Hand-over note after Tuesday's visit.

The customer is a start-up that puts virtual-reality rides into shopping centres. Under each seat they need an electric three-axis motion platform: it lifts, pitches and rolls a seated rider. They want the first ten in front of the public within four months, then about 60 a year. They expect to change details after the first season.

What it has to do:
- Carry 200 kg, seat and rider together, with the centre of mass up to 450 mm above the mounting face, while accelerating at 4 m/s² upward and 2 m/s² sideways.
- Lift at least 180 mm at 200 mm/s, and tilt at least 15 degrees each way in pitch and roll.
- If the power fails, the seat stays where it is, rider and all.
- Run ten hours a day.

What it has to fit:
- The seat pedestal has a round foot 400 mm across. They drill their own holes for it.
- The mounting face may be at most 850 mm above the floor when lowered, because their boarding steps end there.
- The machine stands inside a 1.2 m circle, cables not counted.
- It weighs no more than 200 kg, the limit of their stair truck.
- The floors are rented and can't be drilled. It must not tip or creep off its spot.
- Supply is 220 V single phase, with 1,200 W of motor power in all. There is no compressed air. They build the control cabinet themselves.

Surroundings: indoors, 10 to 35 °C, dust and carpet fluff. Oil on the carpet costs them the lease.

Price: they can pay about 6,500 dollars a platform without the cabinet. They have no money for tooling that a design change would scrap.

**Design reasoning**

**What the rider does to the machine**

Level, 200 kg puts 654 N on each of three supports. Tilt is worse. I plan for 18 degrees, so that 15 is never at the end of travel. With joints 65 mm under the mounting face, the centre of mass is 515 mm above them and moves 515 × sin 18° = 159 mm sideways. On a joint circle of 365 mm radius the low support then carries 1,962 / 3 × (1 + 2 × 159 / 347) = 1,250 N, or about 1.4 kN with the plate and rod. The motors must hold that all day. Adding both accelerations gives about 2.3 kN for short times.

The hardest case is a power cut in mid-tilt. The drives lock and the rider's mass swings on. I estimate up to 1,900 N across one leg, still to be tested.

**Three legs that also stop yaw**

Six legs would hold every direction, but need twice the drives, which the price rules out. Three upright cylinders with a ball joint at each end need restraint arms against yaw and side travel. I use three cylinders, each on a hinge whose axis is tangential to the base, with a ball joint at the top. The hinges do the restraining. The cost is that every side load bends a leg.

The ball joints are 632 mm apart and the stroke is 200 mm, so the tilt is asin(200 / 632) = 18.4 degrees in the worst direction. On a 450 mm radius it would be 14.9, too little.

**Keeping the boarding height down**

A motor in line under the screw takes 172 mm with its shaft, where a belt housing and lid take 50. That would raise the face from 745 to 867 mm, over the limit. So the motor stands beside the barrel, 82.5 mm from the screw, and drives it by a belt.

**Thrust from 400 W**

The supply allows 400 W a leg: a 60 mm servo motor with 1.27 N m rated. A 24:30 belt stage and a 16 × 5 ball screw give 1.27 × 1.25 × 2π / 0.005 × 0.85 = 1,696 N, rated at 1,690, against 1.4 kN held. Without the belt reduction it would be 1,360 N, too little. At 3,000 rpm the leg moves at 200 mm/s, and it can reach 250. With torque limited to 3 N m, the peak is 4,000 N.

The screw would run back under load, so each motor has a 1.5 N m brake. That holds 1.5 × 1.25 × 2π / 0.005 = 2,356 N, taken as 2,350.

**A leg that can be pushed sideways**

At full stroke the ball is 768 mm above the hinge. The two hinge bearings are 133 mm apart, so 1,900 N gives 1,900 × 768 / 133 = 11 kN on each, and 13 kN with half the peak thrust. A ball insert for a 20 mm shaft has a static rating of about 6.7 kN and would dent. I keep the cheap P204 cast housing and put a turned ring with a PTFE-lined bush in it: 13,000 / (20 × 15) = 43 MPa, against 250 allowed. It also runs dry. The cast housing isn't shown to take the 13 kN that presses one of each pair down, or the 11 kN that can pull the other upward: its maker's limit has to be had before release, or a steel housing drawn.

The shaft and trunnion block are quenched and tempered 42CrMo4. The shaft sees 340 MPa, where C45 yields at about 305. The moment then goes through four M8 screws under the barrel, 1,900 × 683 / 50 / 2 = 13 kN each, so the lid that they pull on is 7075. The housing below it is 6061.

The rod is 32 outside and 22 inside, because the screw runs up into it. It has about 257 MPa at its bush, a thin margin in C45 with its 305. So it is made of the shaft's 42CrMo4, which yields at 650 MPa or more. The rod end's M18 neck, of the same steel, sees up to 1,900 × 79 / 387 = 388 MPa. The barrel has an estimated 150 MPa at its foot. An extruded 6063 section yields at 170, the 6082-T6 bar that I use at about 250.

Two acetal keys in grooves of the barrel stop the rod from turning, since a ball joint can't. Polyurethane bumpers wait 5 mm beyond each end of the stroke.

**Standing on a floor that can't be drilled**

At full height a 400 N side force acts 1,395 mm up: 560 N m. About the rim of a 1 m disc, the machine and the tilted rider resist with 1,330 N m. Counted only to the outer face of the frame's beams, at 330 mm, it is still 770 N m. The disc is 10 mm steel and weighs 62 kg. At 20 mm it would take the machine to its mass limit or past it.

On it lies a welded triangle of 100 × 60 × 4 tube with 10 mm corner plates for the hinges. The top plate is a clipped triangle of 10 mm steel. The low leg bends it by 2,350 × 165 N mm over a section 306 × 10, or 76 MPa.

**Made with little tooling that a change could scrap**

Plates are laser cut, beams sawn, and most leg parts turned or milled. A casting for the base would need a pattern, and the first season's changes would scrap it. The barrel is milled and bored from bar, and its two long inner grooves are wire-cut. An extruded section, 59 m a year, would cost less, but it needs a die, which a change to it would scrap. Switch slots would be costly to machine, so there are none: the motors' encoders give the limits. Motors, screws, belts, bearings, pillow housings and ball joints are bought. The ball joints are a wide-angle type that swings 34 degrees; the platform asks for 25.

**Clean carpet, clamped leads**

The hinge and rod bushes are dry, the screw bearings are sealed, and a wiper closes the barrel. The hinge seats and ball joints are greased, but they sit above the disc. There are no hoses. Each motor has a short power and encoder lead, which end in plugs for the cabinet's leads. Loose, those could be trapped or tripped over, so an acetal clamp beside each leg pinches both to the disc, and a foot that catches one doesn't pull on the motor. From clamp to plug they get 50 mm of slack, as the leg's swing moves the motor's outlets by up to 33. That short loop hangs free, where a foot can still catch it; it needs a guard or a tie, not in the model yet.

**Building and repairing it**

The frame is welded, drilled and screwed to the disc. Each leg is built on the bench, from the screw and its bearings outward, and bolted to the frame by its two pillow blocks. The top plate goes onto the three studs between nuts.

A new belt or motor needs the plate propped and the cylinder unscrewed from its trunnion. A cover in the housing would be kinder to the technician, but I left it out.

**Check against the brief**

- Payload and acceleration: met on thrust, 2.3 kN against 4 kN peak. The rotor's inertia and guide friction raise the need to an estimated 3.2 kN, to be tested.
- Lift: met, 200 mm. Speed: met, 200 mm/s at the full rated thrust.
- Tilt: met, 18 degrees each way near mid-height.
- Power failure: holding is met while the belts are whole, 2,350 N against 1.4 kN, and missed for a leg whose belt breaks. The drop in mid-tilt is to be tested.
- Ten hours a day: to be tested for heat and wear. The rated thrust covers the load that is held.
- Pedestal: met. A circle of 464 mm fits on the plate.
- Lowered height: met, 745 mm at the face and 765 over the studs.
- Floor circle: met, 1.06 m over the drive housings, which overhang the disc.
- Mass: met, estimated at 135 to 155 kg.
- Tipping: met for 400 N sideways by the static sum. A brake drop in mid-tilt is to be tested: at full tilting speed one leg's 1,900 N at 780 mm already makes 1,480 N m, the other two add to it, and the rim can lift. So the customer's controller must cap the tilting speed at what the drops show to leave the rim down, and the ride gets gentler, which they have yet to be asked about. Creep on smooth floors is to be tested: 400 N needs a grip of 400 / 3,290 = 0.12. In a drop, one leg's 1,900 N alone needs 0.58, more than painted steel gives, so a non-slip underlay or a lower cap has to be worked out.
- Supply: met, 3 × 400 W at 220 V.
- Dust, 10 to 35 °C and no oil on the carpet: to be tested. The ball joints' open mouths face up and still need boots that allow 25 degrees.
- No tooling that a change would scrap: met, as no piece needs a die or a pattern.
- First ten in four months: to be tested. The brakes' new place, the drop tests and the bought parts decide it.
- Price: not costed; quotes for parts and assembly must come before release. Three legs, standard pillow housings and cut plate and tube serve it; the machined barrels don't.

Known weak spots are some play and the place of the brakes. At full stroke the guides leave about 0.6 mm at the ball, and the hinges add about 0.8. A longer barrel would guide better, but would raise the seat. The brakes hold through the belts, so a broken belt would let its leg run down.

To do next; it isn't in the model that follows yet, and it holds up its release: move each brake from the motor to the ball screw, where it needs 1.5 × 1.25 = 1.9 N m, and let a sensor drop it if the belt breaks. The room for it under the screw's pulley, a longer screw end and the sensor's place have to be worked out. It may raise the seat, which has 850 − 745 = 105 mm left, and needs a drop test.

The release also waits for the drop tests that set the cap on the tilting speed, for the pillow housings' limit and for the quotes.

design.py (build123d, millimetres) builds the pieces and their assembly, and ends with product, the parts list, where each made piece names the folder of its shop programs. Its other words: bodies: what moves as one, the first standing still; joins: how the copies of a body hold; joints: a tree, each at 0 in the pose drawn; stops: copies that meet at the end of a range; loops: pins that close a linkage; couples: gears, screws, belts and cables; cables: drawn only; order: each copy with the way it comes from, and how far; show: about six seconds of the product at work; carries: the load of its use; yearly: how many are made in a year; spec: the ratings, loads, sizes and flows of such a product; drives: what moves each axis; tools: tool points with their payload; unit: two parts of one bought reducer or screw. Part 1 of 3:

FILE: design.py
"""Three-leg servo motion platform (3-RPS): heave, pitch and roll from three fold-back electric cylinders."""
import math

from build123d import *


# ---- Threads and screws: coarse pitch, tap drill, clearance hole, head diameter, key
PITCH = {3: 0.5, 4: 0.7, 5: 0.8, 6: 1, 8: 1.25, 10: 1.5, 12: 1.75}
TAP_DRILL = {3: 2.5, 4: 3.3, 5: 4.2, 6: 5, 8: 6.8, 10: 8.5, 12: 10.2}
CLEAR = {4: 4.5, 5: 5.5, 6: 6.6, 8: 9, 10: 11}
HEAD = {4: 7, 5: 8.5, 6: 10, 8: 13, 10: 16, 12: 18}
HEX_KEY = {4: 3, 5: 4, 6: 5, 8: 6, 10: 8, 12: 10}
FRAME_M, PILLOW_M, TRUNNION_M, BODY_M, MOTOR_M, COLLAR_M, BRACKET_M = 10, 12, 8, 6, 5, 6, 3
BLOCK_M, NUT_M, RETAINER_M, PULLEY_M, PISTON_LOCK_M, BREATHER_M, LOCKNUT_SCREW_M, EARTH_M = 8, 5, 4, 4, 5, 5, 3, 6
CAP_SCREWS = {  # ISO 4762: thread and length
    "Frame screw": (FRAME_M, 70), "Pillow screw": (PILLOW_M, 35), "Trunnion screw": (TRUNNION_M, 30),
    "Lid screw": (BODY_M, 45), "Block screw": (BLOCK_M, 55), "Cap screw": (BODY_M, 20),
    "Motor screw": (MOTOR_M, 16), "Nut screw": (NUT_M, 16), "Retainer screw": (RETAINER_M, 12),
}
COLLAR_SCREW_L, PULLEY_SCREW_L, PISTON_SCREW_L, LOCKNUT_SCREW_L = 5, 6, 8, 5  # set screws
FRAME_WASHER, PILLOW_WASHER, SPRING_WASHER = (20, 10.5, 1), (24, 13, 2.5), (21, 12.2, 2.5)  # outside, bore, thickness
FINE_PITCH, THREAD_LEAD, RELIEF_W, RELIEF_DEPTH, RELIEF_CLEAR = 1.5, 1, 3, 1.1, 0.25  # turned threads
RELIEF_R = RELIEF_W / 2  # the reliefs of the rod end's threads are fully round
LEAD_IN, EDGE_BREAK, DRILL_POINT = 0.5, 0.3, 140
PLATE_EDGE = 0.5  # the chamfer on both rims of the laser-cut plates, for hands and for the powder coat
CBORE_D, CBORE_DEPTH = 11, 6.5  # for M6 socket heads
DOWEL_D, DOWEL_L, DOWEL_HOLE, REAM_STOCK, REAM_ROOM = 5, 12, 6.5, 0.2, 1
DOWEL_SEAT_D, DOWEL_TRAVEL = DOWEL_D + 0.02, 1  # the hole and the slot of the piece that slips onto a pair of dowels

# ---- Base
THIRDS = (0, 120, 240)
DISC_D, DISC_T = 1000, 10
BEAM_L, BEAM_W, BEAM_H, BEAM_R = 746, 100, 60, 6
BEAM_AT = 280  # from the centre to a beam's middle line
FRAME_SCREW_X = (-190, 0, 190)  # the screws take 9 of the disc's 10, and stay off the floor
CORNER_DEPTH, CORNER_T = 155, 10
BEAM_WALL, CLOSURE_T = 4, 6
SLEEVE_HOLE, SLEEVE_D, SLEEVE_LEAD = 18, 17.9, 1
SLEEVE_BORE = 12  # drilled after welding, with the template that drills the disc
SIN30, COS30, TAN30 = (f(math.radians(30)) for f in (math.sin, math.cos, math.tan))
FLAT_R = (BEAM_AT + BEAM_W / 2) * SIN30 + BEAM_L / 2 * COS30
FLAT_W = 2 * (BEAM_AT + BEAM_W / 2) * COS30 - BEAM_L * SIN30
BEAD_LEG, BEAD_L, BEAD_CROWN = 6, 96, 0.6  # the fillet weld where a corner plate's inner edge crosses a beam
BEAD_X = (BEAM_AT - (FLAT_R - CORNER_DEPTH - BEAD_LEG / 2) * SIN30) / COS30
EYE_D, EYE_BORE, EYE_H, EYE_COLLAR_D, EYE_THREAD = 41, 25, 21, 20, 18  # JIS B 1168 M10
EYE_R, EYE_NUT_H = 424, 8.4  # one lifting eye beside each beam
EYE_TURNS = (0, 10, 40)  # as each eye comes tight
EARTH_AT, EARTH_SCREW_L, EARTH_WASHER = (60, 355), 10, (11, 6.4, 0.7)  # behind the rear beam
CLAMP_AT, CLAMP_SCREW_L = (-280, 365), 16  # outside each beam, beside a leg; the screw has the earth screw's thread and takes 6 of the disc's 10
CLAMP_L, CLAMP_W, CLAMP_T, CLAMP_R, CLAMP_PITCH, CLAMP_GROOVE = 40, 16, 10, 2, 24, (8, 5)  # groove: across, deep, for leads of 6 to 7
Z_CORNER = DISC_T + BEAM_H
Z_FRAME = Z_CORNER + CORNER_T

# ---- Hinges: P204 pillow block housings, each with an insert of the UC204's outline that holds a plain bush
HINGE_R, PILLOW_X = 409, 66.5
PILLOW_H, PILLOW_L, PILLOW_W, PILLOW_FOOT, PILLOW_SEAT = 33.3, 127, 38, 13, 15.5
PILLOW_RING_R, PILLOW_RING_W, PILLOW_SLOTS_APART, PILLOW_SLOT = 32.5, 24, 95, (19, 13)
PILLOW_FLANK_W, PILLOW_FLANK_R = (20, 31), 28  # the flanks widen from the ring down to the feet
PILLOW_BOLT_Y = 46.5  # as far from the beams' side walls as the washers allow
BEAM_THREAD = 8  # one thread runs through corner plate and beam wall, 14 long in all
INSERT_D, INSERT_W, INSERT_DISH_D, INSERT_DISH = 47, 17, 41, 1.5  # a sphere, for the P204's seat; its outer face is dished
INSERT_PLAY, LOADING_SLOT_W, SEAT_RELIEF, GREASE_WAY_D, GREASE_GROOVE_W = 0.03, INSERT_W + 1, 0.5, 2, 3
HINGE_BUSH_D, HINGE_BUSH_L, HINGE_FLANGE_D, HINGE_FLANGE_T = 23, 16.5, 30, 1.5  # ISO 3547 flanged bush
HINGE_END_PLAY, COLLAR_GAP = 0.1, 0.5  # at each spacer and each collar, set with a feeler gauge
COLLAR_D, COLLAR_L, COLLAR_SCREW_X = 29.6, 11.5, 14.3
COLLAR_X = INSERT_W / 2 - INSERT_DISH + COLLAR_GAP
COLLAR_SCREW_TURNS = (120, 240)  # both face upward, where a key reaches them
NIPPLE_M, NIPPLE_THREAD, NIPPLE_X = 6, 4.5, 4
NIPPLE = Rot(35, 0, 0) * Pos(NIPPLE_X, 0, PILLOW_RING_R - 0.5)
PARTING_H, PARTING_W = 0.3, 0.8  # the seam that the mould leaves over the crown
SHAFT_D, SHAFT_PLAY, SHAFT_L, SHAFT_EDGE, CENTRE_D = 20, 0.04, 188, 1, 4  # 20 f7, for ISO 3547 bushes
TRUNNION_W, TRUNNION_L, TRUNNION_TOP, TRUNNION_T = 92, 62, 35, 14
TRUNNION_SCREW_X, TRUNNION_SCREW_Y = 35, 20.5
TRUNNION_SCREWS = [(x * TRUNNION_SCREW_X, y * TRUNNION_SCREW_Y) for x in (-1, 1) for y in (-1, 1)]
TRUNNION_DOWELS = [(-TRUNNION_SCREW_X, 0), (TRUNNION_SCREW_X, 0)]
RIB_W, RIB_BELOW, TRUNNION_THREAD = 27, 14, 19
CROSS_PIN_D, CROSS_PIN_L, CROSS_PIN_WALL, CROSS_PIN_Z = 6, 40, 1.2, -13  # ISO 8752 spring pin
HINGE_SPACER_D, HINGE_SPACER_BORE = 28, 20.2
HINGE_SPACER_L = PILLOW_X - INSERT_W / 2 - HINGE_FLANGE_T - HINGE_END_PLAY - TRUNNION_W / 2
Z_HINGE = Z_FRAME + PILLOW_H

# ---- Belt drive. A leg's own frame: origin on the hinge, z along the rod, -y outward
HOUSING_W, HOUSING_IN, HOUSING_OUT, HOUSING_H, HOUSING_EDGE, LID_T = 86, 39, 123, 40, 1, 10
HOUSING_L, HOUSING_Y = HOUSING_IN + HOUSING_OUT, (HOUSING_IN - HOUSING_OUT) / 2
POCKET_W, POCKET_L, POCKET_R, POCKET_DEPTH = 54, 138, 10, 30
LID_SCREW_X, LID_SCREW_PITCH = 36, 74  # from below; they draw lid and housing metal to metal, and their tips stand proud
LID_SCREWS = [(x * LID_SCREW_X, HOUSING_Y + y * LID_SCREW_PITCH) for x in (-1, 1) for y in (-1, 0, 1)]
LID_DOWELS = [(LID_SCREW_X, 6), (-LID_SCREW_X, -80)]
BLOCK_CBORE_D, BLOCK_CBORE_DEPTH, HEAD_ROOM = 14, 6, 2.5  # the block screws' heads are sunk in the lid, and the housing's rim clears the rest
RATING_W, RATING_H, RATING_T, RATING_R = 64, 36, 0.5, 1
MOTOR_Y = -82.5  # from the screw's axis
MOTOR_W, MOTOR_PCD, MOTOR_PILOT, MOTOR_PILOT_L, MOTOR_FLANGE = 60, 70, 50, 3, 6.5  # 60 mm servo flange
MOTOR_BODY, MOTOR_L, MOTOR_SHIELD = 120, 142, 5.5
MOTOR_HOLES = [(s * MOTOR_PCD / 8**0.5, t * MOTOR_PCD / 8**0.5) for s in (-1, 1) for t in (-1, 1)]
PRY_AT, PRY_W, PRY_H, PRY_DEPTH = 16.5, 6, 3, 2  # a notch under each side of the flange
LEAD_BOX_Y, LEAD_BOX_Z, OUTLET_Y, OUTLET_Z = -36, 71, -34, 124
MOTOR_SHAFT_D, MOTOR_SHAFT_L, TAIL_D, MOTOR_KEY_SHIFT = 14, 30, 8, 1
ROTOR_D, ROTOR_FROM, ROTOR_TO, BRAKE_D, BRAKE_FROM, BRAKE_TO = 30, 15, 70, 48, 82, 112
ENCODER_D, ENCODER_H, ENCODER_ROOM_D = 35, 9, 40
TENSION, MOTOR_PILOT_SLOT = 3, 50.1  # slots that tension the belt
NUT_PLATE_W, NUT_PLATE_R, NUT_PLATE_BORE, NUT_PLATE_T = 61, 6, 44, 5
NUT_RECESS_W, NUT_RECESS_DEPTH = NUT_PLATE_W + 0.5, NUT_PLATE_T + 0.2
MOTOR_TEETH, SCREW_TEETH, BELT_TEETH, BELT_PITCH, BELT_W = 24, 30, 60, 5, 15  # HTD 5M
PITCH_OFFSET, TOOTH_OFFSET, BELT_BACK = 0.57, 0.6, 1.7  # pitch line to land, land to a tooth's centre, land to back
MOTOR_PULLEY_R, SCREW_PULLEY_R = (teeth * BELT_PITCH / (2 * math.pi) for teeth in (MOTOR_TEETH, SCREW_TEETH))
PULLEY_L, PULLEY_FLANGE_D, PULLEY_FLANGE_T, PULLEY_SEAT_D, PULLEY_GAP = 20.5, 51, 2, 10, 1
MOTOR_KEY, SCREW_KEY = (5, 16, 3), (3, 14, 1.8)  # DIN 6885: size, length, depth in the shaft
Z_HOUSING = TRUNNION_TOP
Z_LID = Z_HOUSING + HOUSING_H
Z_BLOCK = Z_LID + LID_T
Z_PULLEY = Z_LID - PULLEY_GAP - PULLEY_L
Z_BELT = Z_PULLEY + PULLEY_L / 2

# ---- Cylinder, outside
BODY_W, BODY_R, TIE_AT = 64, 6, 25
TIE_HOLES = [(x, y) for x in (-TIE_AT, TIE_AT) for y in (-TIE_AT, TIE_AT)]
BLOCK_H, BARREL_L, CAP_H, BOSS_D, BOSS_H = 32, 330, 14, 46, 6
PORT_Z, PORT_M, PORT_PITCH = 164, 10, 1  # faces the wear band's groove at 127 of stroke, and the ball nut's grease hole at 142
PORT_THREAD, PORT_RING = 8, (14, 10.2, 1.5)  # DIN 908 plug on a DIN 7603 ring, which keeps its tip out of the bore
BREATHER_Z, BREATHER_THREAD = 18, 6  # behind the motor, above the spent grease and below the wear band
BRACKET_X, BRACKET_Z, BRACKET_THREAD = 11, (78, 308), 4.5
BRACKET_HOLES = [(x, z) for x in (-BRACKET_X, BRACKET_X) for z in BRACKET_Z]
ROD_D, ROD_PLAY = 32, 0.08  # as ground; the chrome adds 0.04, to 32 f7
END_D, END_H, END_FLATS, END_FLAT_H = 30, 11, 27, 9
END_SEAT_D, END_SEAT_H = 23, 2  # the jam nut bears on this step, in the gap over the collar

# ---- Cylinder, inside
STROKE, OVERTRAVEL = 200, 5  # the working stroke, and the way beyond each end to a bumper
BORE, SPIGOT_D, BARREL_THREAD, BLOCK_THREAD, KEYWAY_W, KEYWAY_TO, KEYWAY_R = 50, 49.9, 18, 22, 8.3, 28.5, 0.4
KEY_TURN = 45  # the side load acts along the hinge, where the band bears on 35 degrees of plain bore each way
BLOCK_SPIGOT, BLOCK_PILOT, BLOCK_PILOT_D, LID_BORE = 4, 4, 39.95, 40
BLOCK_SPIGOT_D, REGISTER_D, REGISTER_DEPTH = 53.9, 54, BLOCK_SPIGOT + 0.2  # the block centres the barrel from outside its bore
RING_PROUD = 0.4  # the bearing pair stands out of its seat, so that the retainer clamps it even when 0.24 narrow
ROD_VENT_D, TIP_VENT_PCD = 2.5, 16  # ways for the air that the rod pumps
BEARING_BORE, BEARING_D, BEARING_W, BEARING_SHOULDER, BEARING_DEPTH = 12, 32, 10, 27, 35  # 7201
WELL_D, WELL_DEPTH = BORE, BEARING_DEPTH - 2 * BEARING_W + RING_PROUD  # takes the retainer and the bulging bumper, and clears the nut's flange
RETAINER_D, RETAINER_T, RETAINER_BORE, RETAINER_PCD, RECESS, RETAINER_THREAD = 49.6, 7, 18, 40, 1, 11
RETAINER_CBORE, NUT_CBORE = (8, 4.3), (9, 5.3)  # across, deep: both faces that squeeze the lower bumper have their screw heads sunk
SCREW_SPACER_D, SCREW_SPACER_BORE, SCREW_SPACER_L, LOCKNUT_H, LOCKNUT_PITCH = 18, 12.1, 3, 8, 1
CAP_SPIGOT, CAP_THROAT, BUSH_D, BUSH_L, BUSH_TIGHT = 16, 33, 36, 30, 0.06  # for an ISO 3547 bush 32 x 36 x 30
WIPER_D, WIPER_H, WIPER_TIGHT = 40, 5, 0.1
LOWER_BUMPER, UPPER_BUMPER = (40, 22, 16), (42, 31, 10)  # outside, bore, length; each leaves itself room to bulge in the bore
BUMPER_BOSS_D, BUMPER_BOSS_H = LOWER_BUMPER[1] + 0.3, 4  # the lower bumper is stretched over it
SCREW_D, SCREW_LEAD, SCREW_THREAD_L, TIP_D, TIP_L = 16, 5, 300, 10, 17  # rolled 1605 ball screw
NUT_D, NUT_L, NUT_FLANGE_D, NUT_FLANGE_T, NUT_PCD, NUT_THREAD = 28, 42, 48, 10, 38, 13  # DIN 69051 form A, with a round flange
NUT_TURN = 22.5  # turns its grease hole to the barrel's port
TIP_BUSH_D, TIP_BUSH_BORE, TIP_BUSH_L, CLIP_GAP, CLIP_GROOVE, CLIP_T = 21.7, 10.1, 12, 0.2, 8, 1
PISTON_D, PISTON_L, PISTON_NUT_DEPTH, PISTON_WEB, PISTON_THROAT, PISTON_PILOT = 49.4, 72, 32.5, 4.5, 18, 10
PISTON_THREAD_Z = PISTON_L - PISTON_PILOT - 2 * RELIEF_W  # a relief between pilot and thread keeps the crests off the rod's neck
BAND_PLAY = 0.18  # room for warmth, for the bore's anodising and for the scatter of band and seat
BAND_D, BAND_L, BAND_SEAT_D, BAND_SEAT_L = BORE - BAND_PLAY, 20, 46, 20.2
BAND_GAP, BAND_SCARF, BAND_GROOVE_W, BAND_GROOVE_D = 2, 30, 3, 49
GUIDE_W, GUIDE_L, GUIDE_H, GUIDE_Z, GUIDE_FLOOR, GUIDE_TIGHT, GUIDE_EDGE = 8, 28, 6, 41, 21.7, 0.06, 0.4
PISTON_LOCK_Z = 51
ROD_BORE, ROD_L, ROD_LEAD_L, ROD_FOOT_M, ROD_FOOT_L, ROD_HEAD_M, ROD_HEAD_L = 22, 295, 1.5, ROD_D, 26, 24, 32
FOOT_RELIEF_R, FOOT_RELIEF_W = 8, 8  # the neck behind the rod's foot thread carries the piston's side load, so it is a shallow arc
END_PLUG_L, END_STUD_L = 27, 36
LOCKNUT_SCREW = Rot(0, 0, 45) * Pos(BEARING_BORE / 2 + LOCKNUT_SCREW_L, 0, 3) * Rot(0, 90, 0)  # locks the nut
Z_BARREL = Z_BLOCK + BLOCK_H
Z_RETAINER = Z_BARREL + BLOCK_SPIGOT - WELL_DEPTH + RING_PROUD
Z_BUMPER = Z_RETAINER + RETAINER_T
Z_NUT = Z_BUMPER + LOWER_BUMPER[2] + OVERTRAVEL
Z_PISTON = Z_NUT + NUT_FLANGE_T
Z_ROD = Z_PISTON + PISTON_NUT_DEPTH + PISTON_WEB
Z_ROD_END = Z_ROD + ROD_L
Z_CAP = Z_BARREL + BARREL_L
Z_SPACER = Z_RETAINER - 2 * BEARING_W - SCREW_SPACER_L
Z_TIP = Z_RETAINER + SCREW_THREAD_L

# ---- Ball joints (M18 x 1.5 at both ends) and top plate
JOINT_M, SOCKET_D, SOCKET_L, SOCKET_SHANK_D, SOCKET_FLATS, SOCKET_RIM, JOINT_HEX_H = 18, 45, 70, 30, 32, 11, 11
SOCKET_COLLAR_D, SOCKET_MOUTH, SOCKET_FUNNEL, SOCKET_SEAM = 36, 31, 40, 7.5
SOCKET_TURNS = (-25, -70, -40)  # as each socket comes tight
STUD_NECK_D, STUD_FLATS, STUD_SHOULDER, STUD_L = 18.8, 20, 39, 85
BALL_D, BALL_PLAY, SEAT_D, SOCKET_THREAD = 33, 0.06, 39, 34
SWING = int(math.degrees(math.asin(SOCKET_MOUTH / (BALL_D + BALL_PLAY)) - math.asin(STUD_NECK_D / BALL_D)))  # until the neck meets the mouth
JAM_FLATS, JAM_H, TOP_NUT_FLATS, TOP_NUT_H = 24, 9, 27, 16
BALL_R = 365
TOP_R, TOP_FLAT, TOP_T, TOP_HOLE, TOP_CORNER = 413, 60, 10, 19, 2
Z_SOCKET = Z_ROD_END + END_H + END_SEAT_H + JAM_H
LEG_L = Z_SOCKET + SOCKET_L
LEAN = math.degrees(math.asin((HINGE_R - BALL_R) / LEG_L))
Z_BALL = Z_HINGE + LEG_L * math.cos(math.radians(LEAN))
Z_TOP = Z_BALL + STUD_SHOULDER + TOP_NUT_H
Z_PAYLOAD = Z_TOP + TOP_T + 450  # centre of mass of a seat with its rider

# ---- Motor leads: the way each hangs, in its leg's frame; the last three points are the sheath's end, the plug's back and its heading
LEAD_D, SHRINK_D, CORE_D, PLUG_L, PLUG_PITCH = 6, 7.5, 1.5, 24, 4.14
CORE_COLOURS = ("#c0281e", "#e8e6e0", "#1b1c1f", "#2f8a4c", "#d9b521", "#2b4f9e")
POWER_LEADS = [
    [(6, -121, 118), (16, -129, 82), (21, -131, 44), (23, -134, 10), (14, -136, -18), (-5, -137, -33), (-29, -137, -33), (-48, -135, -16), (-60, -133, 3)],
    [(-8, -121, 116), (-17, -129, 76), (-24, -130, 24), (-28, -137, -10), (-30, -154, -42), (-31, -165, -66), (-31, -170, -89)],
    [(4, -125, 120), (8, -139, 80), (7, -140, 36), (7, -128, 10), (4, -104, 1), (-15, -86, 7), (-38, -82, 12), (-60, -82, 15)],
]
ENCODER_LEADS = [
    [(1, -130, 182), (6, -133, 136), (11, -136, 92), (12, -139, 56), (10, -139, 20), (5, -128, 1), (-1, -109, 2), (-6, -90, 12)],
    [(-3, -130, 182), (-14, -137, 125), (-18, -145, 68), (-16, -146, 14), (-14, -136, -19), (-14, -127, -40), (-14, -114, -58)],
    [(3, -130, 182), (13, -142, 114), (16, -151, 62), (17, -146, 24), (16, -130, -2), (14, -104, -11), (11, -76, -3), (-5, -58, 7), (-26, -55, 11), (-48, -57, 13)],
]

UP = (Align.CENTER, Align.CENTER, Align.MIN)
DOWN = (Align.CENTER, Align.CENTER, Align.MAX)
FLIP = Rot(180, 0, 0)


# ---------------------------------------------------------------- sketches and features that several pieces share
def half_section(*points):
    """The half section (radius, z) of a turned piece, to be revolved about Z."""
    with BuildSketch(Plane.XZ) as sketch:
        Polygon(*points, align=None)
    return sketch.sketch


def ring_section(outside, bore, length, edge=EDGE_BREAK):
    """The half section of a ring with all four edges broken."""
    r, R = bore / 2, outside / 2
    return half_section((r + edge, 0), (R - edge, 0), (R, edge), (R, length - edge), (R - edge, length), (r + edge, length), (r, length - edge), (r, edge))


def relief_section(m, shoulder, toward):
    """The half section of the round relief of an outside thread, which runs from the shoulder toward +z or -z."""
    with BuildSketch(Plane.XZ) as sketch:
        with Locations((m / 2 - RELIEF_DEPTH + RELIEF_R, shoulder + toward * RELIEF_R)):
            Circle(RELIEF_R)
            Rectangle(RELIEF_W, RELIEF_W, align=(Align.MIN, Align.CENTER))
    return sketch.sketch


def point_length(d):
    return d / 2 / math.tan(math.radians(DRILL_POINT / 2))


def drilled_hole(d, depth):
    Hole(d / 2, depth)
    with Locations((0, 0, -depth)):
        Cone(0, d / 2, point_length(d), align=DOWN, mode=Mode.SUBTRACT)


def drill_depth(m, thread):
    return thread + 3 * PITCH[m]


def tapped_hole(m, thread):
    Hole(m / 2, thread)
    drilled_hole(TAP_DRILL[m], drill_depth(m, thread))


def mouth(d, size=LEAD_IN):
    """The lead-in chamfer at the mouth of a hole."""
    Cone(d / 2, d / 2 + size, size, align=DOWN, mode=Mode.SUBTRACT)


def dowel_hole(d=DOWEL_D):
    Hole(d / 2, DOWEL_HOLE)
    drilled_hole(DOWEL_D - REAM_STOCK, DOWEL_HOLE + REAM_ROOM)
    mouth(d, EDGE_BREAK)


def dowel_slot(dowels, wider=0):
    """A slot round the second of two dowels, which points at the first."""
    (x0, y0), (x1, y1) = dowels
    with BuildSketch() as slot:
        with Locations((x1, y1)):
            SlotCenterToCenter(DOWEL_TRAVEL, DOWEL_SEAT_D + wider, rotation=math.degrees(math.atan2(y1 - y0, x1 - x0)))
    return slot.sketch


def dowel_seats(dowels):
    """In the underside: a round hole that locates the piece, and a slot that clocks it and takes up the scatter of the dowels' distance."""
    with underneath(dowels[:1]):
        dowel_hole(DOWEL_SEAT_D)
    extrude(dowel_slot(dowels), amount=DOWEL_HOLE, mode=Mode.SUBTRACT)
    extrude(dowel_slot(dowels, 2 * EDGE_BREAK), amount=EDGE_BREAK, taper=45, mode=Mode.SUBTRACT)


def on_top(points, z):
    return Locations(*[(x, y, z) for x, y in points])


def underneath(points, z=0):
    return Locations(*[Pos(x, y, z) * FLIP for x, y in points])


def circle_points(pcd, count, start=0):
    return [(pcd / 2 * math.cos(math.radians(start + k * 360 / count)), pcd / 2 * math.sin(math.radians(start + k * 360 / count))) for k in range(count)]


def hexagon(flats, z0, z1):
    """A hexagon with its corners chamfered at 30 degrees on both faces."""
    corner, drop = flats / 2 / COS30, flats / 2 * (1 / COS30 - 1) * TAN30
    with BuildPart() as hexa:
        with BuildSketch(Plane.XY.offset(z0)):
            RegularPolygon(flats / 2, 6, major_radius=False)
        extrude(amount=z1 - z0)
        revolve(half_section((0, z0), (flats / 2 - 0.1, z0), (corner + 0.1, z0 + drop + 0.1),
                             (corner + 0.1, z1 - drop - 0.1), (flats / 2 - 0.1, z1), (0, z1)), Axis.Z, mode=Mode.INTERSECT)
    return hexa.part


def hex_socket(flats, z):
    with BuildSketch(Plane.XY.offset(z)) as sketch:
        RegularPolygon(flats / 2, 6, major_radius=False)
    return sketch.sketch


RETAINER_HOLES = circle_points(RETAINER_PCD, 4, NUT_TURN)
NUT_HOLES = circle_points(NUT_PCD, 4, NUT_TURN + 45)
PISTON_HOLES = circle_points(NUT_PCD, 4, NUT_TURN + 45 - KEY_TURN)
TIP_VENTS = circle_points(TIP_VENT_PCD, 4)
PISTON_VENT_Z = PISTON_NUT_DEPTH + PISTON_WEB / 2
DISC_HOLES = [tuple(Vector(x, y).rotate(Axis.Z, a))[:2] for a in THIRDS for x, y in [*[(x, BEAM_AT) for x in FRAME_SCREW_X], (0, EYE_R)]]
CLAMP_HOLES = [tuple(Vector(*CLAMP_AT).rotate(Axis.Z, a))[:2] for a in THIRDS]
CORNER_OUTLINE = [(-FLAT_W / 2, 0), (FLAT_W / 2, 0), (FLAT_W / 2 + CORNER_DEPTH * TAN30, CORNER_DEPTH), (-FLAT_W / 2 - CORNER_DEPTH * TAN30, CORNER_DEPTH)]
CORNER_HOLES = [(x, FLAT_R - HINGE_R + y) for x in (-PILLOW_X, PILLOW_X) for y in (-PILLOW_BOLT_Y, PILLOW_BOLT_Y)]
PILLOW_SPOTS = [Vector(x, y - FLAT_R).rotate(Axis.Z, a) for a in THIRDS for x, y in CORNER_HOLES]
BEAM_HOLES = [(p.X, p.Y - BEAM_AT) for p in PILLOW_SPOTS if abs(p.Y - BEAM_AT) < BEAM_W / 2]
TOP_OUTLINE = [tuple(Vector(x, -TOP_R).rotate(Axis.Z, a))[:2] for a in THIRDS for x in (-TOP_FLAT / 2, TOP_FLAT / 2)]
TOP_HOLES = circle_points(2 * BALL_R, 3, -90)
MOTOR_SLOTS = [(x, MOTOR_Y + y) for x, y in MOTOR_HOLES]


# ---------------------------------------------------------------- base and top plate
def make_base_disc():
    with BuildPart() as disc:
        with BuildSketch():
            Circle(DISC_D / 2)
        extrude(amount=DISC_T)
        chamfer(disc.edges().filter_by(Plane.XY), PLATE_EDGE)
        with on_top(DISC_HOLES, DISC_T):
            Hole(FRAME_M / 2)  # tapped
        with on_top([EARTH_AT, *CLAMP_HOLES], DISC_T):
            Hole(EARTH_M / 2)  # tapped
    return disc.part


def make_frame_beam():
    with BuildPart() as beam:
        with BuildSketch(Plane.YZ):
            RectangleRounded(BEAM_W, BEAM_H, BEAM_R)
            RectangleRounded(BEAM_W - 2 * BEAM_WALL, BEAM_H - 2 * BEAM_WALL, BEAM_R - BEAM_WALL, mode=Mode.SUBTRACT)
        extrude(amount=BEAM_L / 2, both=True)
        with Locations(*[(x, 0) for x in FRAME_SCREW_X]):
            Hole(SLEEVE_HOLE / 2)
        with on_top(BEAM_HOLES, BEAM_H / 2):
            tapped_hole(PILLOW_M, BEAM_THREAD)  # in one with the corner plates, after welding
    return beam.part


def make_crush_sleeve():
    """Keeps a frame screw from crushing the beam"""
    with BuildPart() as sleeve:
        with BuildSketch():
            Circle(SLEEVE_D / 2)
            Circle(SLEEVE_BORE / 2, mode=Mode.SUBTRACT)
        extrude(amount=BEAM_H)
        chamfer(sleeve.faces().sort_by(Axis.Z)[0].outer_wire().edges(), SLEEVE_LEAD)
    return sleeve.part


def make_corner_plate():
    with BuildPart() as plate:
        with BuildSketch():
            Polygon(*CORNER_OUTLINE, align=None)
        extrude(amount=CORNER_T)
        chamfer(plate.edges().filter_by(Plane.XY), PLATE_EDGE)
        with on_top(CORNER_HOLES, CORNER_T):
            Hole(PILLOW_M / 2)  # tapped
    return plate.part


def make_end_closure():
    """A flat bar, mitred at both ends to lie on the square ends of two beams."""
    with BuildPart() as closure:
        with BuildSketch():
            Polygon((-FLAT_W / 2, 0), (FLAT_W / 2, 0), (FLAT_W / 2 - CLOSURE_T / TAN30, CLOSURE_T), (CLOSURE_T / TAN30 - FLAT_W / 2, CLOSURE_T), align=None)
        extrude(amount=BEAM_H)
    return closure.part


def make_weld_bead():
    """A fillet weld along X, with its root on the axis and its ends run out."""
    with BuildPart() as bead:
        with BuildSketch(Plane.YZ.offset(BEAD_L / 2 - BEAD_LEG)) as section:
            with BuildLine():
                Polyline((0, BEAD_LEG), (0, 0), (BEAD_LEG, 0))
                SagittaArc((0, BEAD_LEG), (BEAD_LEG, 0), BEAD_CROWN)
            make_face()
        extrude(amount=BEAD_LEG - BEAD_L / 2)
        revolve(section.sketch, Axis((BEAD_L / 2 - BEAD_LEG, 0, 0), (0, 0, -1)), 90)
        mirror(about=Plane.YZ)
    return bead.part


def make_lead_clamp():
    """Pinches the cabinet's two leads to a leg on the disc"""
    with BuildPart() as clamp:
        with BuildSketch():
            RectangleRounded(CLAMP_W, CLAMP_L, CLAMP_R)
        extrude(amount=CLAMP_T)
        with BuildSketch():
            with GridLocations(0, CLAMP_PITCH, 1, 2):
                Rectangle(2 * CLAMP_W, CLAMP_GROOVE[0])
        extrude(amount=CLAMP_GROOVE[1], mode=Mode.SUBTRACT)
        with Locations((0, 0, CLAMP_T)):
            Hole(CLEAR[EARTH_M] / 2)
    return clamp.part


def make_top_plate():
    with BuildPart() as plate:
        with BuildSketch() as outline:
            Polygon(*TOP_OUTLINE, align=None)
            fillet(outline.vertices(), TOP_CORNER)
        extrude(amount=TOP_T)
        chamfer(plate.edges().filter_by(Plane.XY), PLATE_EDGE)
        with on_top(TOP_HOLES, TOP_T):
            Hole(TOP_HOLE / 2)
    return plate.part


# ---------------------------------------------------------------- hinge
def make_trunnion_block():
    with BuildPart() as block:
        with BuildSketch(Plane.XY.offset(TRUNNION_TOP)):
            RectangleRounded(TRUNNION_W, TRUNNION_L, HOUSING_EDGE)
        extrude(amount=-TRUNNION_TOP - RIB_BELOW)
        with BuildSketch(Plane.XY.offset(TRUNNION_TOP - TRUNNION_T)):
            Rectangle(TRUNNION_W, TRUNNION_L)
            Rectangle(TRUNNION_W, RIB_W, mode=Mode.SUBTRACT)
        extrude(amount=-TRUNNION_TOP - RIB_BELOW, mode=Mode.SUBTRACT)
        with Locations(Plane.YZ.offset(TRUNNION_W / 2)):
            Hole(SHAFT_D / 2, TRUNNION_W)
            mouth(SHAFT_D)
        with on_top(TRUNNION_SCREWS, TRUNNION_TOP):
            Hole(CLEAR[TRUNNION_M] / 2)
        with on_top(TRUNNION_DOWELS, TRUNNION_TOP):
            dowel_hole()
        with Locations((0, 0, TRUNNION_TOP)):
            Hole(CROSS_PIN_D / 2)
            mouth(CROSS_PIN_D)
    return block.part


def make_hinge_shaft():
    r, end, edge = (SHAFT_D - SHAFT_PLAY) / 2, SHAFT_L / 2, SHAFT_EDGE
    with BuildPart() as shaft:
        revolve(half_section((0, -end), (r - edge, -end), (r, edge - end), (r, end - edge), (r - edge, end), (0, end)), Axis.Z)
        with Locations(Pos(0, 0, end), Pos(0, 0, -end) * FLIP):
            Cone(0, CENTRE_D / 2, CENTRE_D / 2 / TAN30, align=DOWN, mode=Mode.SUBTRACT)
        with Locations(Plane.YZ):
            Hole(CROSS_PIN_D / 2)
    return shaft.part


def make_hinge_spacer():
    with BuildPart() as spacer:
        revolve(ring_section(HINGE_SPACER_D, HINGE_SPACER_BORE, HINGE_SPACER_L), Axis.Z)
    return spacer.part


def make_insert_outer_ring():
    """Carries the hinge bush, and aligns itself in the spherical seat of a P204 housing."""
    r, dish, face, c = HINGE_BUSH_D / 2, INSERT_DISH_D / 2, INSERT_W / 2, LEAD_IN
    floor = face - INSERT_DISH
    with BuildPart() as ring:
        Sphere((INSERT_D - INSERT_PLAY) / 2)
        revolve(half_section(
            (r + c, -face), (INSERT_D, -face), (INSERT_D, face),  # seat of the bush's flange
            (dish, face), (dish - INSERT_DISH, floor), (r + EDGE_BREAK, floor),  # dish
            (r, floor - EDGE_BREAK), (r, c - face)), Axis.Z, mode=Mode.INTERSECT)  # 23 H7
    return ring.part


def make_hinge_collar():
    """Keeps a pillow block on the shaft; its screws stand off its middle, where a key passes the housing."""
    with BuildPart() as collar:
        revolve(ring_section(COLLAR_D, SHAFT_D, COLLAR_L), Axis.Z)
        with Locations(*[Rot(0, 0, a) * Pos(COLLAR_D / 2, 0, COLLAR_SCREW_X - COLLAR_X) * Rot(0, 90, 0) for a in COLLAR_SCREW_TURNS]):
            Hole(COLLAR_M / 2, COLLAR_D / 4)  # tapped
    return collar.part


# ---------------------------------------------------------------- belt drive
def make_drive_housing():
    with BuildPart() as housing:
        with BuildSketch():
            with Locations((0, HOUSING_Y)):
                RectangleRounded(HOUSING_W, HOUSING_L, HOUSING_EDGE)
        extrude(amount=HOUSING_H)
        with BuildSketch(Plane.XY.offset(HOUSING_H)):
            with Locations((0, HOUSING_Y)):
                RectangleRounded(POCKET_W, POCKET_L, POCKET_R)
        extrude(amount=-POCKET_DEPTH, mode=Mode.SUBTRACT)
        with on_top(TIE_HOLES, HOUSING_H):
            Hole(BLOCK_CBORE_D / 2, HEAD_ROOM)
        with underneath(LID_SCREWS):
            CounterBoreHole(CLEAR[BODY_M] / 2, CBORE_D / 2, CBORE_DEPTH)
        with underneath(TRUNNION_SCREWS):
            tapped_hole(TRUNNION_M, TRUNNION_THREAD)
        dowel_seats(TRUNNION_DOWELS)
        with on_top(LID_DOWELS, HOUSING_H):
            dowel_hole()
    return housing.part


def make_nut_plate():
    """Takes the motor's four screws and slides with it; the housing's rim keeps it in the lid when they are out"""
    with BuildPart() as plate:
        with BuildSketch():
            RectangleRounded(NUT_PLATE_W, NUT_PLATE_W, NUT_PLATE_R)
            Circle(NUT_PLATE_BORE / 2, mode=Mode.SUBTRACT)
        extrude(amount=NUT_PLATE_T)
        with on_top(MOTOR_HOLES, NUT_PLATE_T):
            Hole(MOTOR_M / 2)  # tapped
    return plate.part


def make_housing_lid():
    """Carries the bearing block and, in slots that tension the belt, the motor."""
    with BuildPart() as lid:
        with BuildSketch():
            with Locations((0, HOUSING_Y)):
                RectangleRounded(HOUSING_W, HOUSING_L, HOUSING_EDGE)
            with Locations((0, MOTOR_Y)):
                SlotCenterToCenter(TENSION, MOTOR_PILOT_SLOT, rotation=90, mode=Mode.SUBTRACT)
            with Locations(*MOTOR_SLOTS):
                SlotCenterToCenter(TENSION, CLEAR[MOTOR_M], rotation=90, mode=Mode.SUBTRACT)
        extrude(amount=LID_T)
        chamfer([e for e in lid.faces().sort_by(Axis.Z)[-1].edges() if (e.center() - Vector(0, MOTOR_Y, LID_T)).length < MOTOR_PILOT_SLOT / 2 + TENSION], LEAD_IN)
        with BuildSketch():
            with Locations((0, MOTOR_Y)):
                RectangleRounded(NUT_RECESS_W, NUT_RECESS_W + TENSION, NUT_PLATE_R)
        extrude(amount=NUT_RECESS_DEPTH, mode=Mode.SUBTRACT)
        with Locations((0, 0, LID_T)):
            Hole(LID_BORE / 2)
            mouth(LID_BORE)
        with underneath(TIE_HOLES):
            CounterBoreHole(CLEAR[BLOCK_M] / 2, BLOCK_CBORE_D / 2, BLOCK_CBORE_DEPTH)
        with underneath(LID_SCREWS):
            Hole(BODY_M / 2)  # tapped
        dowel_seats(LID_DOWELS)
    return lid.part


def make_rating_plate():
    with BuildPart() as plate:
        with BuildSketch():
            RectangleRounded(RATING_W, RATING_H, RATING_R)
        extrude(amount=RATING_T)
    return plate.part


# ---------------------------------------------------------------- cylinder
def spigot_section(d, z0, z1):
    """The half section of a spigot from z0 to its chamfered end at z1."""
    back = math.copysign(LEAD_IN, z1 - z0)
    return half_section((0, z0), (d / 2, z0), (d / 2, z1 - back), (d / 2 - LEAD_IN, z1), (0, z1))


def make_bearing_block():
    """With its sealed bearings it shuts the greased barrel off from the belt."""
    top = BLOCK_H + BLOCK_SPIGOT
    with BuildPart() as block:
        with BuildSketch():
            RectangleRounded(BODY_W, BODY_W, BODY_R)
        extrude(amount=BLOCK_H)
        revolve(spigot_section(BLOCK_SPIGOT_D, BLOCK_H, top), Axis.Z)
        revolve(spigot_section(BLOCK_PILOT_D, 0, -BLOCK_PILOT), Axis.Z)
        with Locations((0, 0, top)):
            CounterBoreHole(BEARING_SHOULDER / 2, BEARING_D / 2, BEARING_DEPTH)  # 32 H7
            Hole(WELL_D / 2, WELL_DEPTH)
        with Locations((0, 0, top - WELL_DEPTH)):
            mouth(BEARING_D)
        with Locations((0, 0, top)):
            mouth(WELL_D, EDGE_BREAK)
        with on_top(TIE_HOLES, BLOCK_H):
            Hole(CLEAR[BLOCK_M] / 2)
        with on_top(RETAINER_HOLES, top - WELL_DEPTH):
            tapped_hole(RETAINER_M, RETAINER_THREAD)
    return block.part


def make_bearing_retainer():
    """Clamps the outer rings, clears the inner ones, and carries the lower bumper"""
    r, R, boss, top, edge = RETAINER_BORE / 2, RETAINER_D / 2, BUMPER_BOSS_D / 2, RETAINER_T + BUMPER_BOSS_H, EDGE_BREAK
    with BuildPart() as retainer:
        revolve(half_section(
            (r, RECESS), (BEARING_SHOULDER / 2, RECESS), (BEARING_SHOULDER / 2, 0),  # clear of the inner ring
            (R - edge, 0), (R, edge), (R, RETAINER_T - edge), (R - edge, RETAINER_T),
            (boss, RETAINER_T), (boss, top - LEAD_IN), (boss - LEAD_IN, top), (r, top)), Axis.Z)  # boss for the bumper
        with on_top(RETAINER_HOLES, RETAINER_T):
            CounterBoreHole(CLEAR[RETAINER_M] / 2, RETAINER_CBORE[0] / 2, RETAINER_CBORE[1])
    return retainer.part


def make_screw_spacer():
    """Passes the locknut's force to the inner rings"""
    with BuildPart() as spacer:
        revolve(ring_section(SCREW_SPACER_D, SCREW_SPACER_BORE, SCREW_SPACER_L), Axis.Z)
    return spacer.part


def barrel_section(bore=BORE):
    """The section of the milled bar, with its bore and two wire-cut keyways on a diagonal."""
    with BuildSketch() as section:
        RectangleRounded(BODY_W, BODY_W, BODY_R)
        Circle(bore / 2, mode=Mode.SUBTRACT)
        RectangleRounded(2 * KEYWAY_TO, KEYWAY_W, KEYWAY_R, rotation=KEY_TURN, mode=Mode.SUBTRACT)
    return section.sketch


def make_barrel():
    with BuildPart() as barrel:
        extrude(barrel_section(), amount=BARREL_L)
        with on_top(TIE_HOLES, BARREL_L):
            tapped_hole(BODY_M, BARREL_THREAD)
        with underneath(TIE_HOLES):
            tapped_hole(BLOCK_M, BLOCK_THREAD)
        with Locations((0, 0, BARREL_L)):
            mouth(BORE)
        with Locations(FLIP):
            Hole(REGISTER_D / 2, REGISTER_DEPTH)  # for the bearing block's spigot
            mouth(REGISTER_D, EDGE_BREAK)
        with underneath([(0, 0)], REGISTER_DEPTH):
            mouth(BORE)
        with Locations(Pos(0, -BODY_W / 2, PORT_Z) * Rot(90, 0, 0)):
            Hole(PORT_M / 2, BODY_W / 4)  # grease port, M10 x 1
        with Locations(Pos(0, -BODY_W / 2, BREATHER_Z) * Rot(90, 0, 0)):
            Hole(BREATHER_M / 2, BODY_W / 4)  # tapped
        with Locations(*[Pos(x, BODY_W / 2, z) * Rot(-90, 0, 0) for x, z in BRACKET_HOLES]):
            tapped_hole(BRACKET_M, BRACKET_THREAD)
    return barrel.part

def make_front_cap():
    top = CAP_H + BOSS_H
    with BuildPart() as cap:
        with BuildSketch():
            RectangleRounded(BODY_W, BODY_W, BODY_R)
        extrude(amount=CAP_H)
        revolve(spigot_section(BOSS_D, CAP_H, top), Axis.Z)
        revolve(spigot_section(SPIGOT_D, 0, -CAP_SPIGOT), Axis.Z)
        with underneath([(0, 0)], -CAP_SPIGOT):
            CounterBoreHole(CAP_THROAT / 2, BUSH_D / 2, BUSH_L)  # 36 H7
            mouth(BUSH_D)
        with Locations((0, 0, top)):
            Hole(WIPER_D / 2, WIPER_H)  # for a 32 x 40 x 5 wiper
            mouth(WIPER_D)
        with on_top(TIE_HOLES, CAP_H):
            CounterBoreHole(CLEAR[BODY_M] / 2, CBORE_D / 2, CBORE_DEPTH)
    return cap.part


def bumper(outside, bore, length):
    """A ring of polyurethane tube, 95 Shore A, that ends the stroke"""
    with BuildPart() as ring:
        with BuildSketch():
            Circle(outside / 2)
            Circle(bore / 2, mode=Mode.SUBTRACT)
        extrude(amount=length)
    return ring.part


def make_lower_bumper():
    return bumper(*LOWER_BUMPER)


def make_upper_bumper():
    return bumper(*UPPER_BUMPER)


def make_piston():
    """Joins ball nut and rod, and carries the wear band and the guide keys"""
    R, seat, nut, rod, c = PISTON_D / 2, BAND_SEAT_D / 2, NUT_D / 2, ROD_FOOT_M / 2, LEAD_IN
    floor, relief = PISTON_NUT_DEPTH + PISTON_WEB, ROD_FOOT_M / 2 + RELIEF_CLEAR
    sides = [Plane.YZ, Plane.YZ.rotated((0, 0, 180))]
    with BuildPart() as piston:
        revolve(half_section(
            (nut + c, 0), (seat - c, 0), (seat, c), (seat, BAND_SEAT_L),  # seat of the wear band
            (R, BAND_SEAT_L), (R, PISTON_L - c), (R - c, PISTON_L),
            (rod + c, PISTON_L), (rod, PISTON_L - c), (rod, PISTON_L - PISTON_PILOT),  # pilot for the rod
            (relief, PISTON_L - PISTON_PILOT), (relief, PISTON_THREAD_Z),
            (rod, PISTON_THREAD_Z), (rod, floor + RELIEF_W), (relief, floor + RELIEF_W), (relief, floor),  # its thread
            (PISTON_THROAT / 2, floor), (PISTON_THROAT / 2, PISTON_NUT_DEPTH),
            (nut, PISTON_NUT_DEPTH), (nut, c)), Axis.Z)  # seat of the ball nut
        with underneath(PISTON_HOLES):
            tapped_hole(NUT_M, NUT_THREAD)
        with BuildSketch(*[side.offset(GUIDE_FLOOR) for side in sides]):
            with Locations((0, GUIDE_Z)):
                SlotOverall(GUIDE_L, GUIDE_W, rotation=90)
        extrude(amount=GUIDE_H, mode=Mode.SUBTRACT)
        with Locations(Pos(0, -R, PISTON_LOCK_Z) * Rot(90, 0, 0)):
            Hole(PISTON_LOCK_M / 2, R / 2)  # tapped, for the set screw that locks the rod
        with Locations(Pos(0, R, PISTON_VENT_Z) * Rot(-90, 0, 0)):
            Hole(ROD_VENT_D / 2, R)  # vents the inside of the rod
    return piston.part


def make_wear_band():
    """Carries the piston's side load. It is split, so that it lies close on its seat and heat only closes the gap; its groove holds grease"""
    R, groove, start = BAND_D / 2, BAND_GROOVE_D / 2, (BAND_L - BAND_GROOVE_W) / 2
    with BuildPart() as band:
        revolve(ring_section(BAND_D, BAND_SEAT_D, BAND_L), Axis.Z)
        revolve(half_section((groove, start), (R, start), (R, start + BAND_GROOVE_W), (groove, start + BAND_GROOVE_W)), Axis.Z, mode=Mode.SUBTRACT)
        with BuildSketch(Plane.YZ):
            with Locations((0, BAND_L / 2)):
                Rectangle(BAND_GAP, 2 * BAND_L, rotation=BAND_SCARF)
        extrude(amount=BAND_D, mode=Mode.SUBTRACT)
    return band.part


def make_guide_key():
    """Runs in a keyway of the barrel and keeps the rod from turning"""
    with BuildPart() as key:
        with BuildSketch():
            SlotOverall(GUIDE_L + GUIDE_TIGHT, GUIDE_W + GUIDE_TIGHT)
        extrude(amount=GUIDE_H)
        chamfer(key.faces().sort_by(Axis.Z)[0].edges() + key.faces().sort_by(Axis.Z)[-1].edges(), GUIDE_EDGE)
    return key.part


def make_tip_bush():
    """Steadies the screw's tip inside the rod"""
    with BuildPart() as bush:
        revolve(ring_section(TIP_BUSH_D, TIP_BUSH_BORE, TIP_BUSH_L, LEAD_IN), Axis.Z)
        with on_top(TIP_VENTS, TIP_BUSH_L):
            Hole(ROD_VENT_D / 2)
    return bush.part


def make_rod():
    """Its foot thread, M32 x 1.5 6g, has the diameter of the ground face, and passes the piston's pilot with it."""
    R, r, neck, head = (ROD_D - ROD_PLAY) / 2, ROD_BORE / 2, ROD_FOOT_M / 2 - RELIEF_DEPTH, ROD_HEAD_M / 2
    relief, floor = head + RELIEF_CLEAR, ROD_L - ROD_HEAD_L
    with BuildPart() as rod:
        revolve(half_section(
            (r + LEAD_IN, 0), (R - THREAD_LEAD, 0), (R, THREAD_LEAD),  # thread for the piston
            (R, ROD_L - ROD_LEAD_L), (R - LEAD_IN, ROD_L),  # running face
            (head + EDGE_BREAK, ROD_L), (head, ROD_L - EDGE_BREAK), (head, floor + RELIEF_W),  # thread for the rod end
            (relief, floor + RELIEF_W), (relief, floor), (r, floor), (r, LEAD_IN)), Axis.Z)
        with Locations((0, 0, ROD_FOOT_L - FOOT_RELIEF_W / 2)):
            Torus(neck + FOOT_RELIEF_R, FOOT_RELIEF_R, mode=Mode.SUBTRACT)
    return rod.part


def make_rod_end():
    """Its collar is drawn down on the rod, and the ball joint on the jam nut and its seat, so that both necks share their bending with a shoulder."""
    plug, stud, R, seat, c = ROD_HEAD_M / 2, JOINT_M / 2, END_D / 2, END_SEAT_D / 2, LEAD_IN
    shoulder, tip = END_H + END_SEAT_H, END_H + END_STUD_L
    with BuildPart() as end:
        revolve(half_section(
            (0, -END_PLUG_L), (plug - THREAD_LEAD, -END_PLUG_L), (plug, THREAD_LEAD - END_PLUG_L), (plug, 0),  # thread for the rod
            (R - c, 0), (R, c), (R, END_H - c), (R - c, END_H),  # collar
            (seat, END_H), (seat, shoulder),  # seat of the jam nut
            (stud, shoulder), (stud, tip - THREAD_LEAD), (stud - THREAD_LEAD, tip), (0, tip)), Axis.Z)  # thread for the ball joint
        revolve(relief_section(ROD_HEAD_M, 0, -1), Axis.Z, mode=Mode.SUBTRACT)
        revolve(relief_section(JOINT_M, shoulder, 1), Axis.Z, mode=Mode.SUBTRACT)
        with BuildSketch(Plane.XY.offset(END_H)):
            Rectangle(END_D, END_D)
            Rectangle(END_D, END_FLATS, mode=Mode.SUBTRACT)
        extrude(amount=-END_FLAT_H, mode=Mode.SUBTRACT)
    return end.part


# ---------------------------------------------------------------- bought: pillow block, with the shaft's axis along X
def make_pillow_housing():
    ring_r, ring_w, relief, root = PILLOW_RING_R, PILLOW_RING_W, 24, PILLOW_FOOT - PILLOW_H - 2
    with BuildPart() as housing:
        with BuildSketch(Plane.YZ) as outline:
            with BuildLine():
                arc = CenterArc((0, 0), ring_r, 8, 164)
                waist = (arc @ 0).Y
                Polyline(arc @ 1, (-ring_r - 2, root), (-relief, root), (relief, root), (ring_r + 2, root), arc @ 0)
            make_face()
            Circle(ring_r - 0.5)
        extrude(amount=ring_w / 2, both=True)
        fillet(housing.edges().filter_by(lambda e: abs(e.center().X) > ring_w / 2 - 0.1 and e.center().Z > -15), 2.5)
        with BuildPart() as flanks:
            with BuildSketch(Plane.XZ.offset(-PILLOW_L / 2)):
                with Locations((0, root)):
                    Trapezoid(PILLOW_FLANK_W[1], waist - root, math.degrees(math.atan2(waist - root, (PILLOW_FLANK_W[1] - PILLOW_FLANK_W[0]) / 2)), align=(Align.CENTER, Align.MIN))
            extrude(amount=PILLOW_L)
            extrude(outline.sketch, amount=PILLOW_W, both=True, mode=Mode.INTERSECT)
            fillet(flanks.edges().filter_by(lambda e: root + 1 < e.center().Z < waist - 1), 2)
            Cylinder(PILLOW_FLANK_R, PILLOW_W, rotation=(0, 90, 0), mode=Mode.SUBTRACT)
        with BuildSketch(Plane.YZ):
            Circle(ring_r + PARTING_H)
            Rectangle(PILLOW_L, PILLOW_L, align=(Align.CENTER, Align.MIN), mode=Mode.INTERSECT)
        extrude(amount=PARTING_W / 2, both=True)
        with BuildPart() as feet:
            with BuildSketch(Plane.XY.offset(-PILLOW_H)):
                with Locations((0, -(PILLOW_L / 2 + relief) / 2), (0, (PILLOW_L / 2 + relief) / 2)):
                    RectangleRounded(PILLOW_W, PILLOW_L / 2 - relief, 4)
            extrude(amount=PILLOW_FOOT)
            fillet(feet.edges().group_by(Axis.Z)[-1], 2)
        with BuildSketch(Plane.XY.offset(root)):  # pads for the screws
            with Locations((0, -46), (0, 46)):
                SlotOverall(32, 26, rotation=90)
        extrude(amount=PILLOW_SEAT - PILLOW_H - root)
        with BuildSketch(Plane.XY.offset(-PILLOW_H)):
            with GridLocations(0, PILLOW_SLOTS_APART, 1, 2):
                SlotOverall(*PILLOW_SLOT, rotation=90)
        extrude(amount=PILLOW_SEAT + 1, mode=Mode.SUBTRACT)
        with Locations(Plane.YZ.offset(ring_w / 2), Plane.YZ.rotated((0, 0, 180)).offset(ring_w / 2)):
            Hole(INSERT_D / 2, (ring_w - INSERT_W) / 2)
            mouth(INSERT_D, 1.5)
        Sphere(INSERT_D / 2, rotation=(0, 90, 0), mode=Mode.SUBTRACT)
        with BuildSketch(Plane.YZ):  # loading slots in the inner face
            Circle(INSERT_D / 2 + SEAT_RELIEF)
            Rectangle(PILLOW_L, LOADING_SLOT_W, mode=Mode.INTERSECT)
        extrude(amount=-ring_w / 2, mode=Mode.SUBTRACT)
        with Locations((NIPPLE_X, 0, 0)):  # grease groove round the seat
            Cylinder(INSERT_D / 2 + SEAT_RELIEF, GREASE_GROOVE_W, rotation=(0, 90, 0), mode=Mode.SUBTRACT)
        with Locations(NIPPLE):
            CounterBoreHole(GREASE_WAY_D / 2, NIPPLE_M / 2, NIPPLE_THREAD + 1, ring_r / 2)
            Cylinder(9 / 2, 2, align=UP, mode=Mode.SUBTRACT)
    return housing.part


def make_hinge_bush():
    """Its PTFE lining carries the shaft, and that of its flange the spacer; its bore is drawn as pressed in"""
    r, R, flange, t, c = SHAFT_D / 2, (HINGE_BUSH_D + BUSH_TIGHT) / 2, HINGE_FLANGE_D / 2, HINGE_FLANGE_T, LEAD_IN
    with BuildPart() as bush:
        revolve(half_section((r + t, -t), (flange, -t), (flange, 0), (R, 0), (R, HINGE_BUSH_L - t - c), (R - c, HINGE_BUSH_L - t), (r, HINGE_BUSH_L - t), (r, 0)), Axis.Z)
    return bush.part


def make_grease_nipple():
    with BuildPart() as nipple:
        revolve(half_section((0, -NIPPLE_THREAD), (NIPPLE_M / 2, -NIPPLE_THREAD), (NIPPLE_M / 2, 0), (2.8, 3), (2.2, 5), (2.2, 6),
                             (3.2, 7.5), (3.2, 8.5), (2.2, 10.5), (0.8, 10.5), (0.8, 10), (0, 10)), Axis.Z)
        add(hexagon(7, 0, 3))
    return nipple.part


# ---------------------------------------------------------------- bought: servo motor, flange face at z = 0, leads toward -y
def corner_notches(z, reach=0):
    """The four corner recesses that let a key reach the flange screws."""
    with BuildSketch(Plane.XY.offset(z)) as notches:
        with Locations(*[Rot(0, 0, a) for a in (0, 90, 180, 270)]):
            with Locations((MOTOR_W / 2, MOTOR_W / 2)):
                RectangleRounded(22, 22, 5.5)
                if reach:
                    RectangleRounded(14, 22 + 2 * reach, 3.5)
    return notches.sketch


def make_motor_body():
    shaft, tail, rotor = MOTOR_SHAFT_D / 2 + 0.03, TAIL_D / 2 + 0.5, ROTOR_D / 2 + 0.5
    with BuildPart() as body:
        with BuildSketch():
            RectangleRounded(MOTOR_W, MOTOR_W, 4)
        extrude(amount=MOTOR_BODY)
        extrude(corner_notches(MOTOR_FLANGE), amount=MOTOR_BODY, mode=Mode.SUBTRACT)
        flanks = body.edges().filter_by(Axis.Z).filter_by(lambda e: e.center().Z > MOTOR_BODY / 2 + 1)
        chamfer(flanks.filter_by(lambda e: max(abs(e.center().X), abs(e.center().Y)) > MOTOR_W / 2 - 0.1), 1)
        with BuildSketch(Plane.XY.offset(MOTOR_BODY - MOTOR_SHIELD)):  # seam of the rear end shield
            Rectangle(MOTOR_W + 2, MOTOR_W + 2)
            Rectangle(MOTOR_W - 1, MOTOR_W - 1, mode=Mode.SUBTRACT)
        extrude(amount=0.6, mode=Mode.SUBTRACT)
        with BuildSketch():
            with PolarLocations(MOTOR_W / 2, 4):
                with Locations((0, PRY_AT)):
                    Rectangle(2 * PRY_DEPTH, PRY_W)
        extrude(amount=PRY_H, mode=Mode.SUBTRACT)
        revolve(spigot_section(MOTOR_PILOT, 0, -MOTOR_PILOT_L), Axis.Z)
        with on_top(MOTOR_HOLES, MOTOR_FLANGE):
            Hole(CLEAR[MOTOR_M] / 2, MOTOR_FLANGE)
        revolve(half_section(
            (0, -MOTOR_PILOT_L), (shaft, -MOTOR_PILOT_L), (shaft, ROTOR_FROM), (rotor, ROTOR_FROM), (rotor, ROTOR_TO), (shaft, ROTOR_TO),  # room of the rotor
            (shaft, BRAKE_FROM), (BRAKE_D / 2, BRAKE_FROM), (BRAKE_D / 2, BRAKE_TO), (tail, BRAKE_TO),  # room of the brake
            (tail, MOTOR_BODY), (0, MOTOR_BODY)), Axis.Z, mode=Mode.SUBTRACT)
    return body.part


def make_motor_rotor():
    r, tail, play, (key, length, depth) = MOTOR_SHAFT_D / 2, TAIL_D / 2, 0.05, MOTOR_KEY
    end = MOTOR_BODY + ENCODER_H - 3
    with BuildPart() as rotor:
        revolve(half_section(
            (0, -MOTOR_SHAFT_L), (r - LEAD_IN, -MOTOR_SHAFT_L), (r, LEAD_IN - MOTOR_SHAFT_L),
            (r, ROTOR_FROM + play), (ROTOR_D / 2, ROTOR_FROM + play), (ROTOR_D / 2, ROTOR_TO - play), (r, ROTOR_TO - play),  # magnets
            (r, BRAKE_TO - 2), (tail, BRAKE_TO - 2), (tail, end), (0, end)), Axis.Z)  # tail, with the encoder's magnet in its end
        with BuildSketch(Plane.YZ.offset(r - depth)):
            with Locations((0, Z_BELT - Z_BLOCK + MOTOR_KEY_SHIFT)):
                SlotOverall(length, key, rotation=90)
        extrude(amount=key, mode=Mode.SUBTRACT)
    return rotor.part


def make_motor_brake():
    """Coil body, armature, friction disc and end plate of the spring-applied brake, as one"""
    r, R, disc = MOTOR_SHAFT_D / 2 + 0.1, BRAKE_D / 2, BRAKE_TO - 7
    with BuildPart() as brake:
        revolve(half_section((r, BRAKE_FROM), (R, BRAKE_FROM), (R, disc), (R - 5, disc), (R - 5, disc + 3), (R, disc + 3), (R, disc + 5), (r, disc + 5)), Axis.Z)
    return brake.part


def make_motor_encoder():
    """The encoder's round board on its spacer ring, with the sensor under it and the lead's socket on top"""
    R, board = ENCODER_D / 2, MOTOR_BODY + ENCODER_H
    with BuildPart() as encoder:
        revolve(half_section((R - 3, MOTOR_BODY), (R, MOTOR_BODY), (R, board + 1.6), (0, board + 1.6), (0, board), (R - 3, board)), Axis.Z)
        with Locations((0, 0, board)):
            Box(5, 5, 1.5, align=DOWN)
        with Locations((0, -R / 2, board + 1.6)):
            Box(14, 5, 4, align=UP)
    return encoder.part
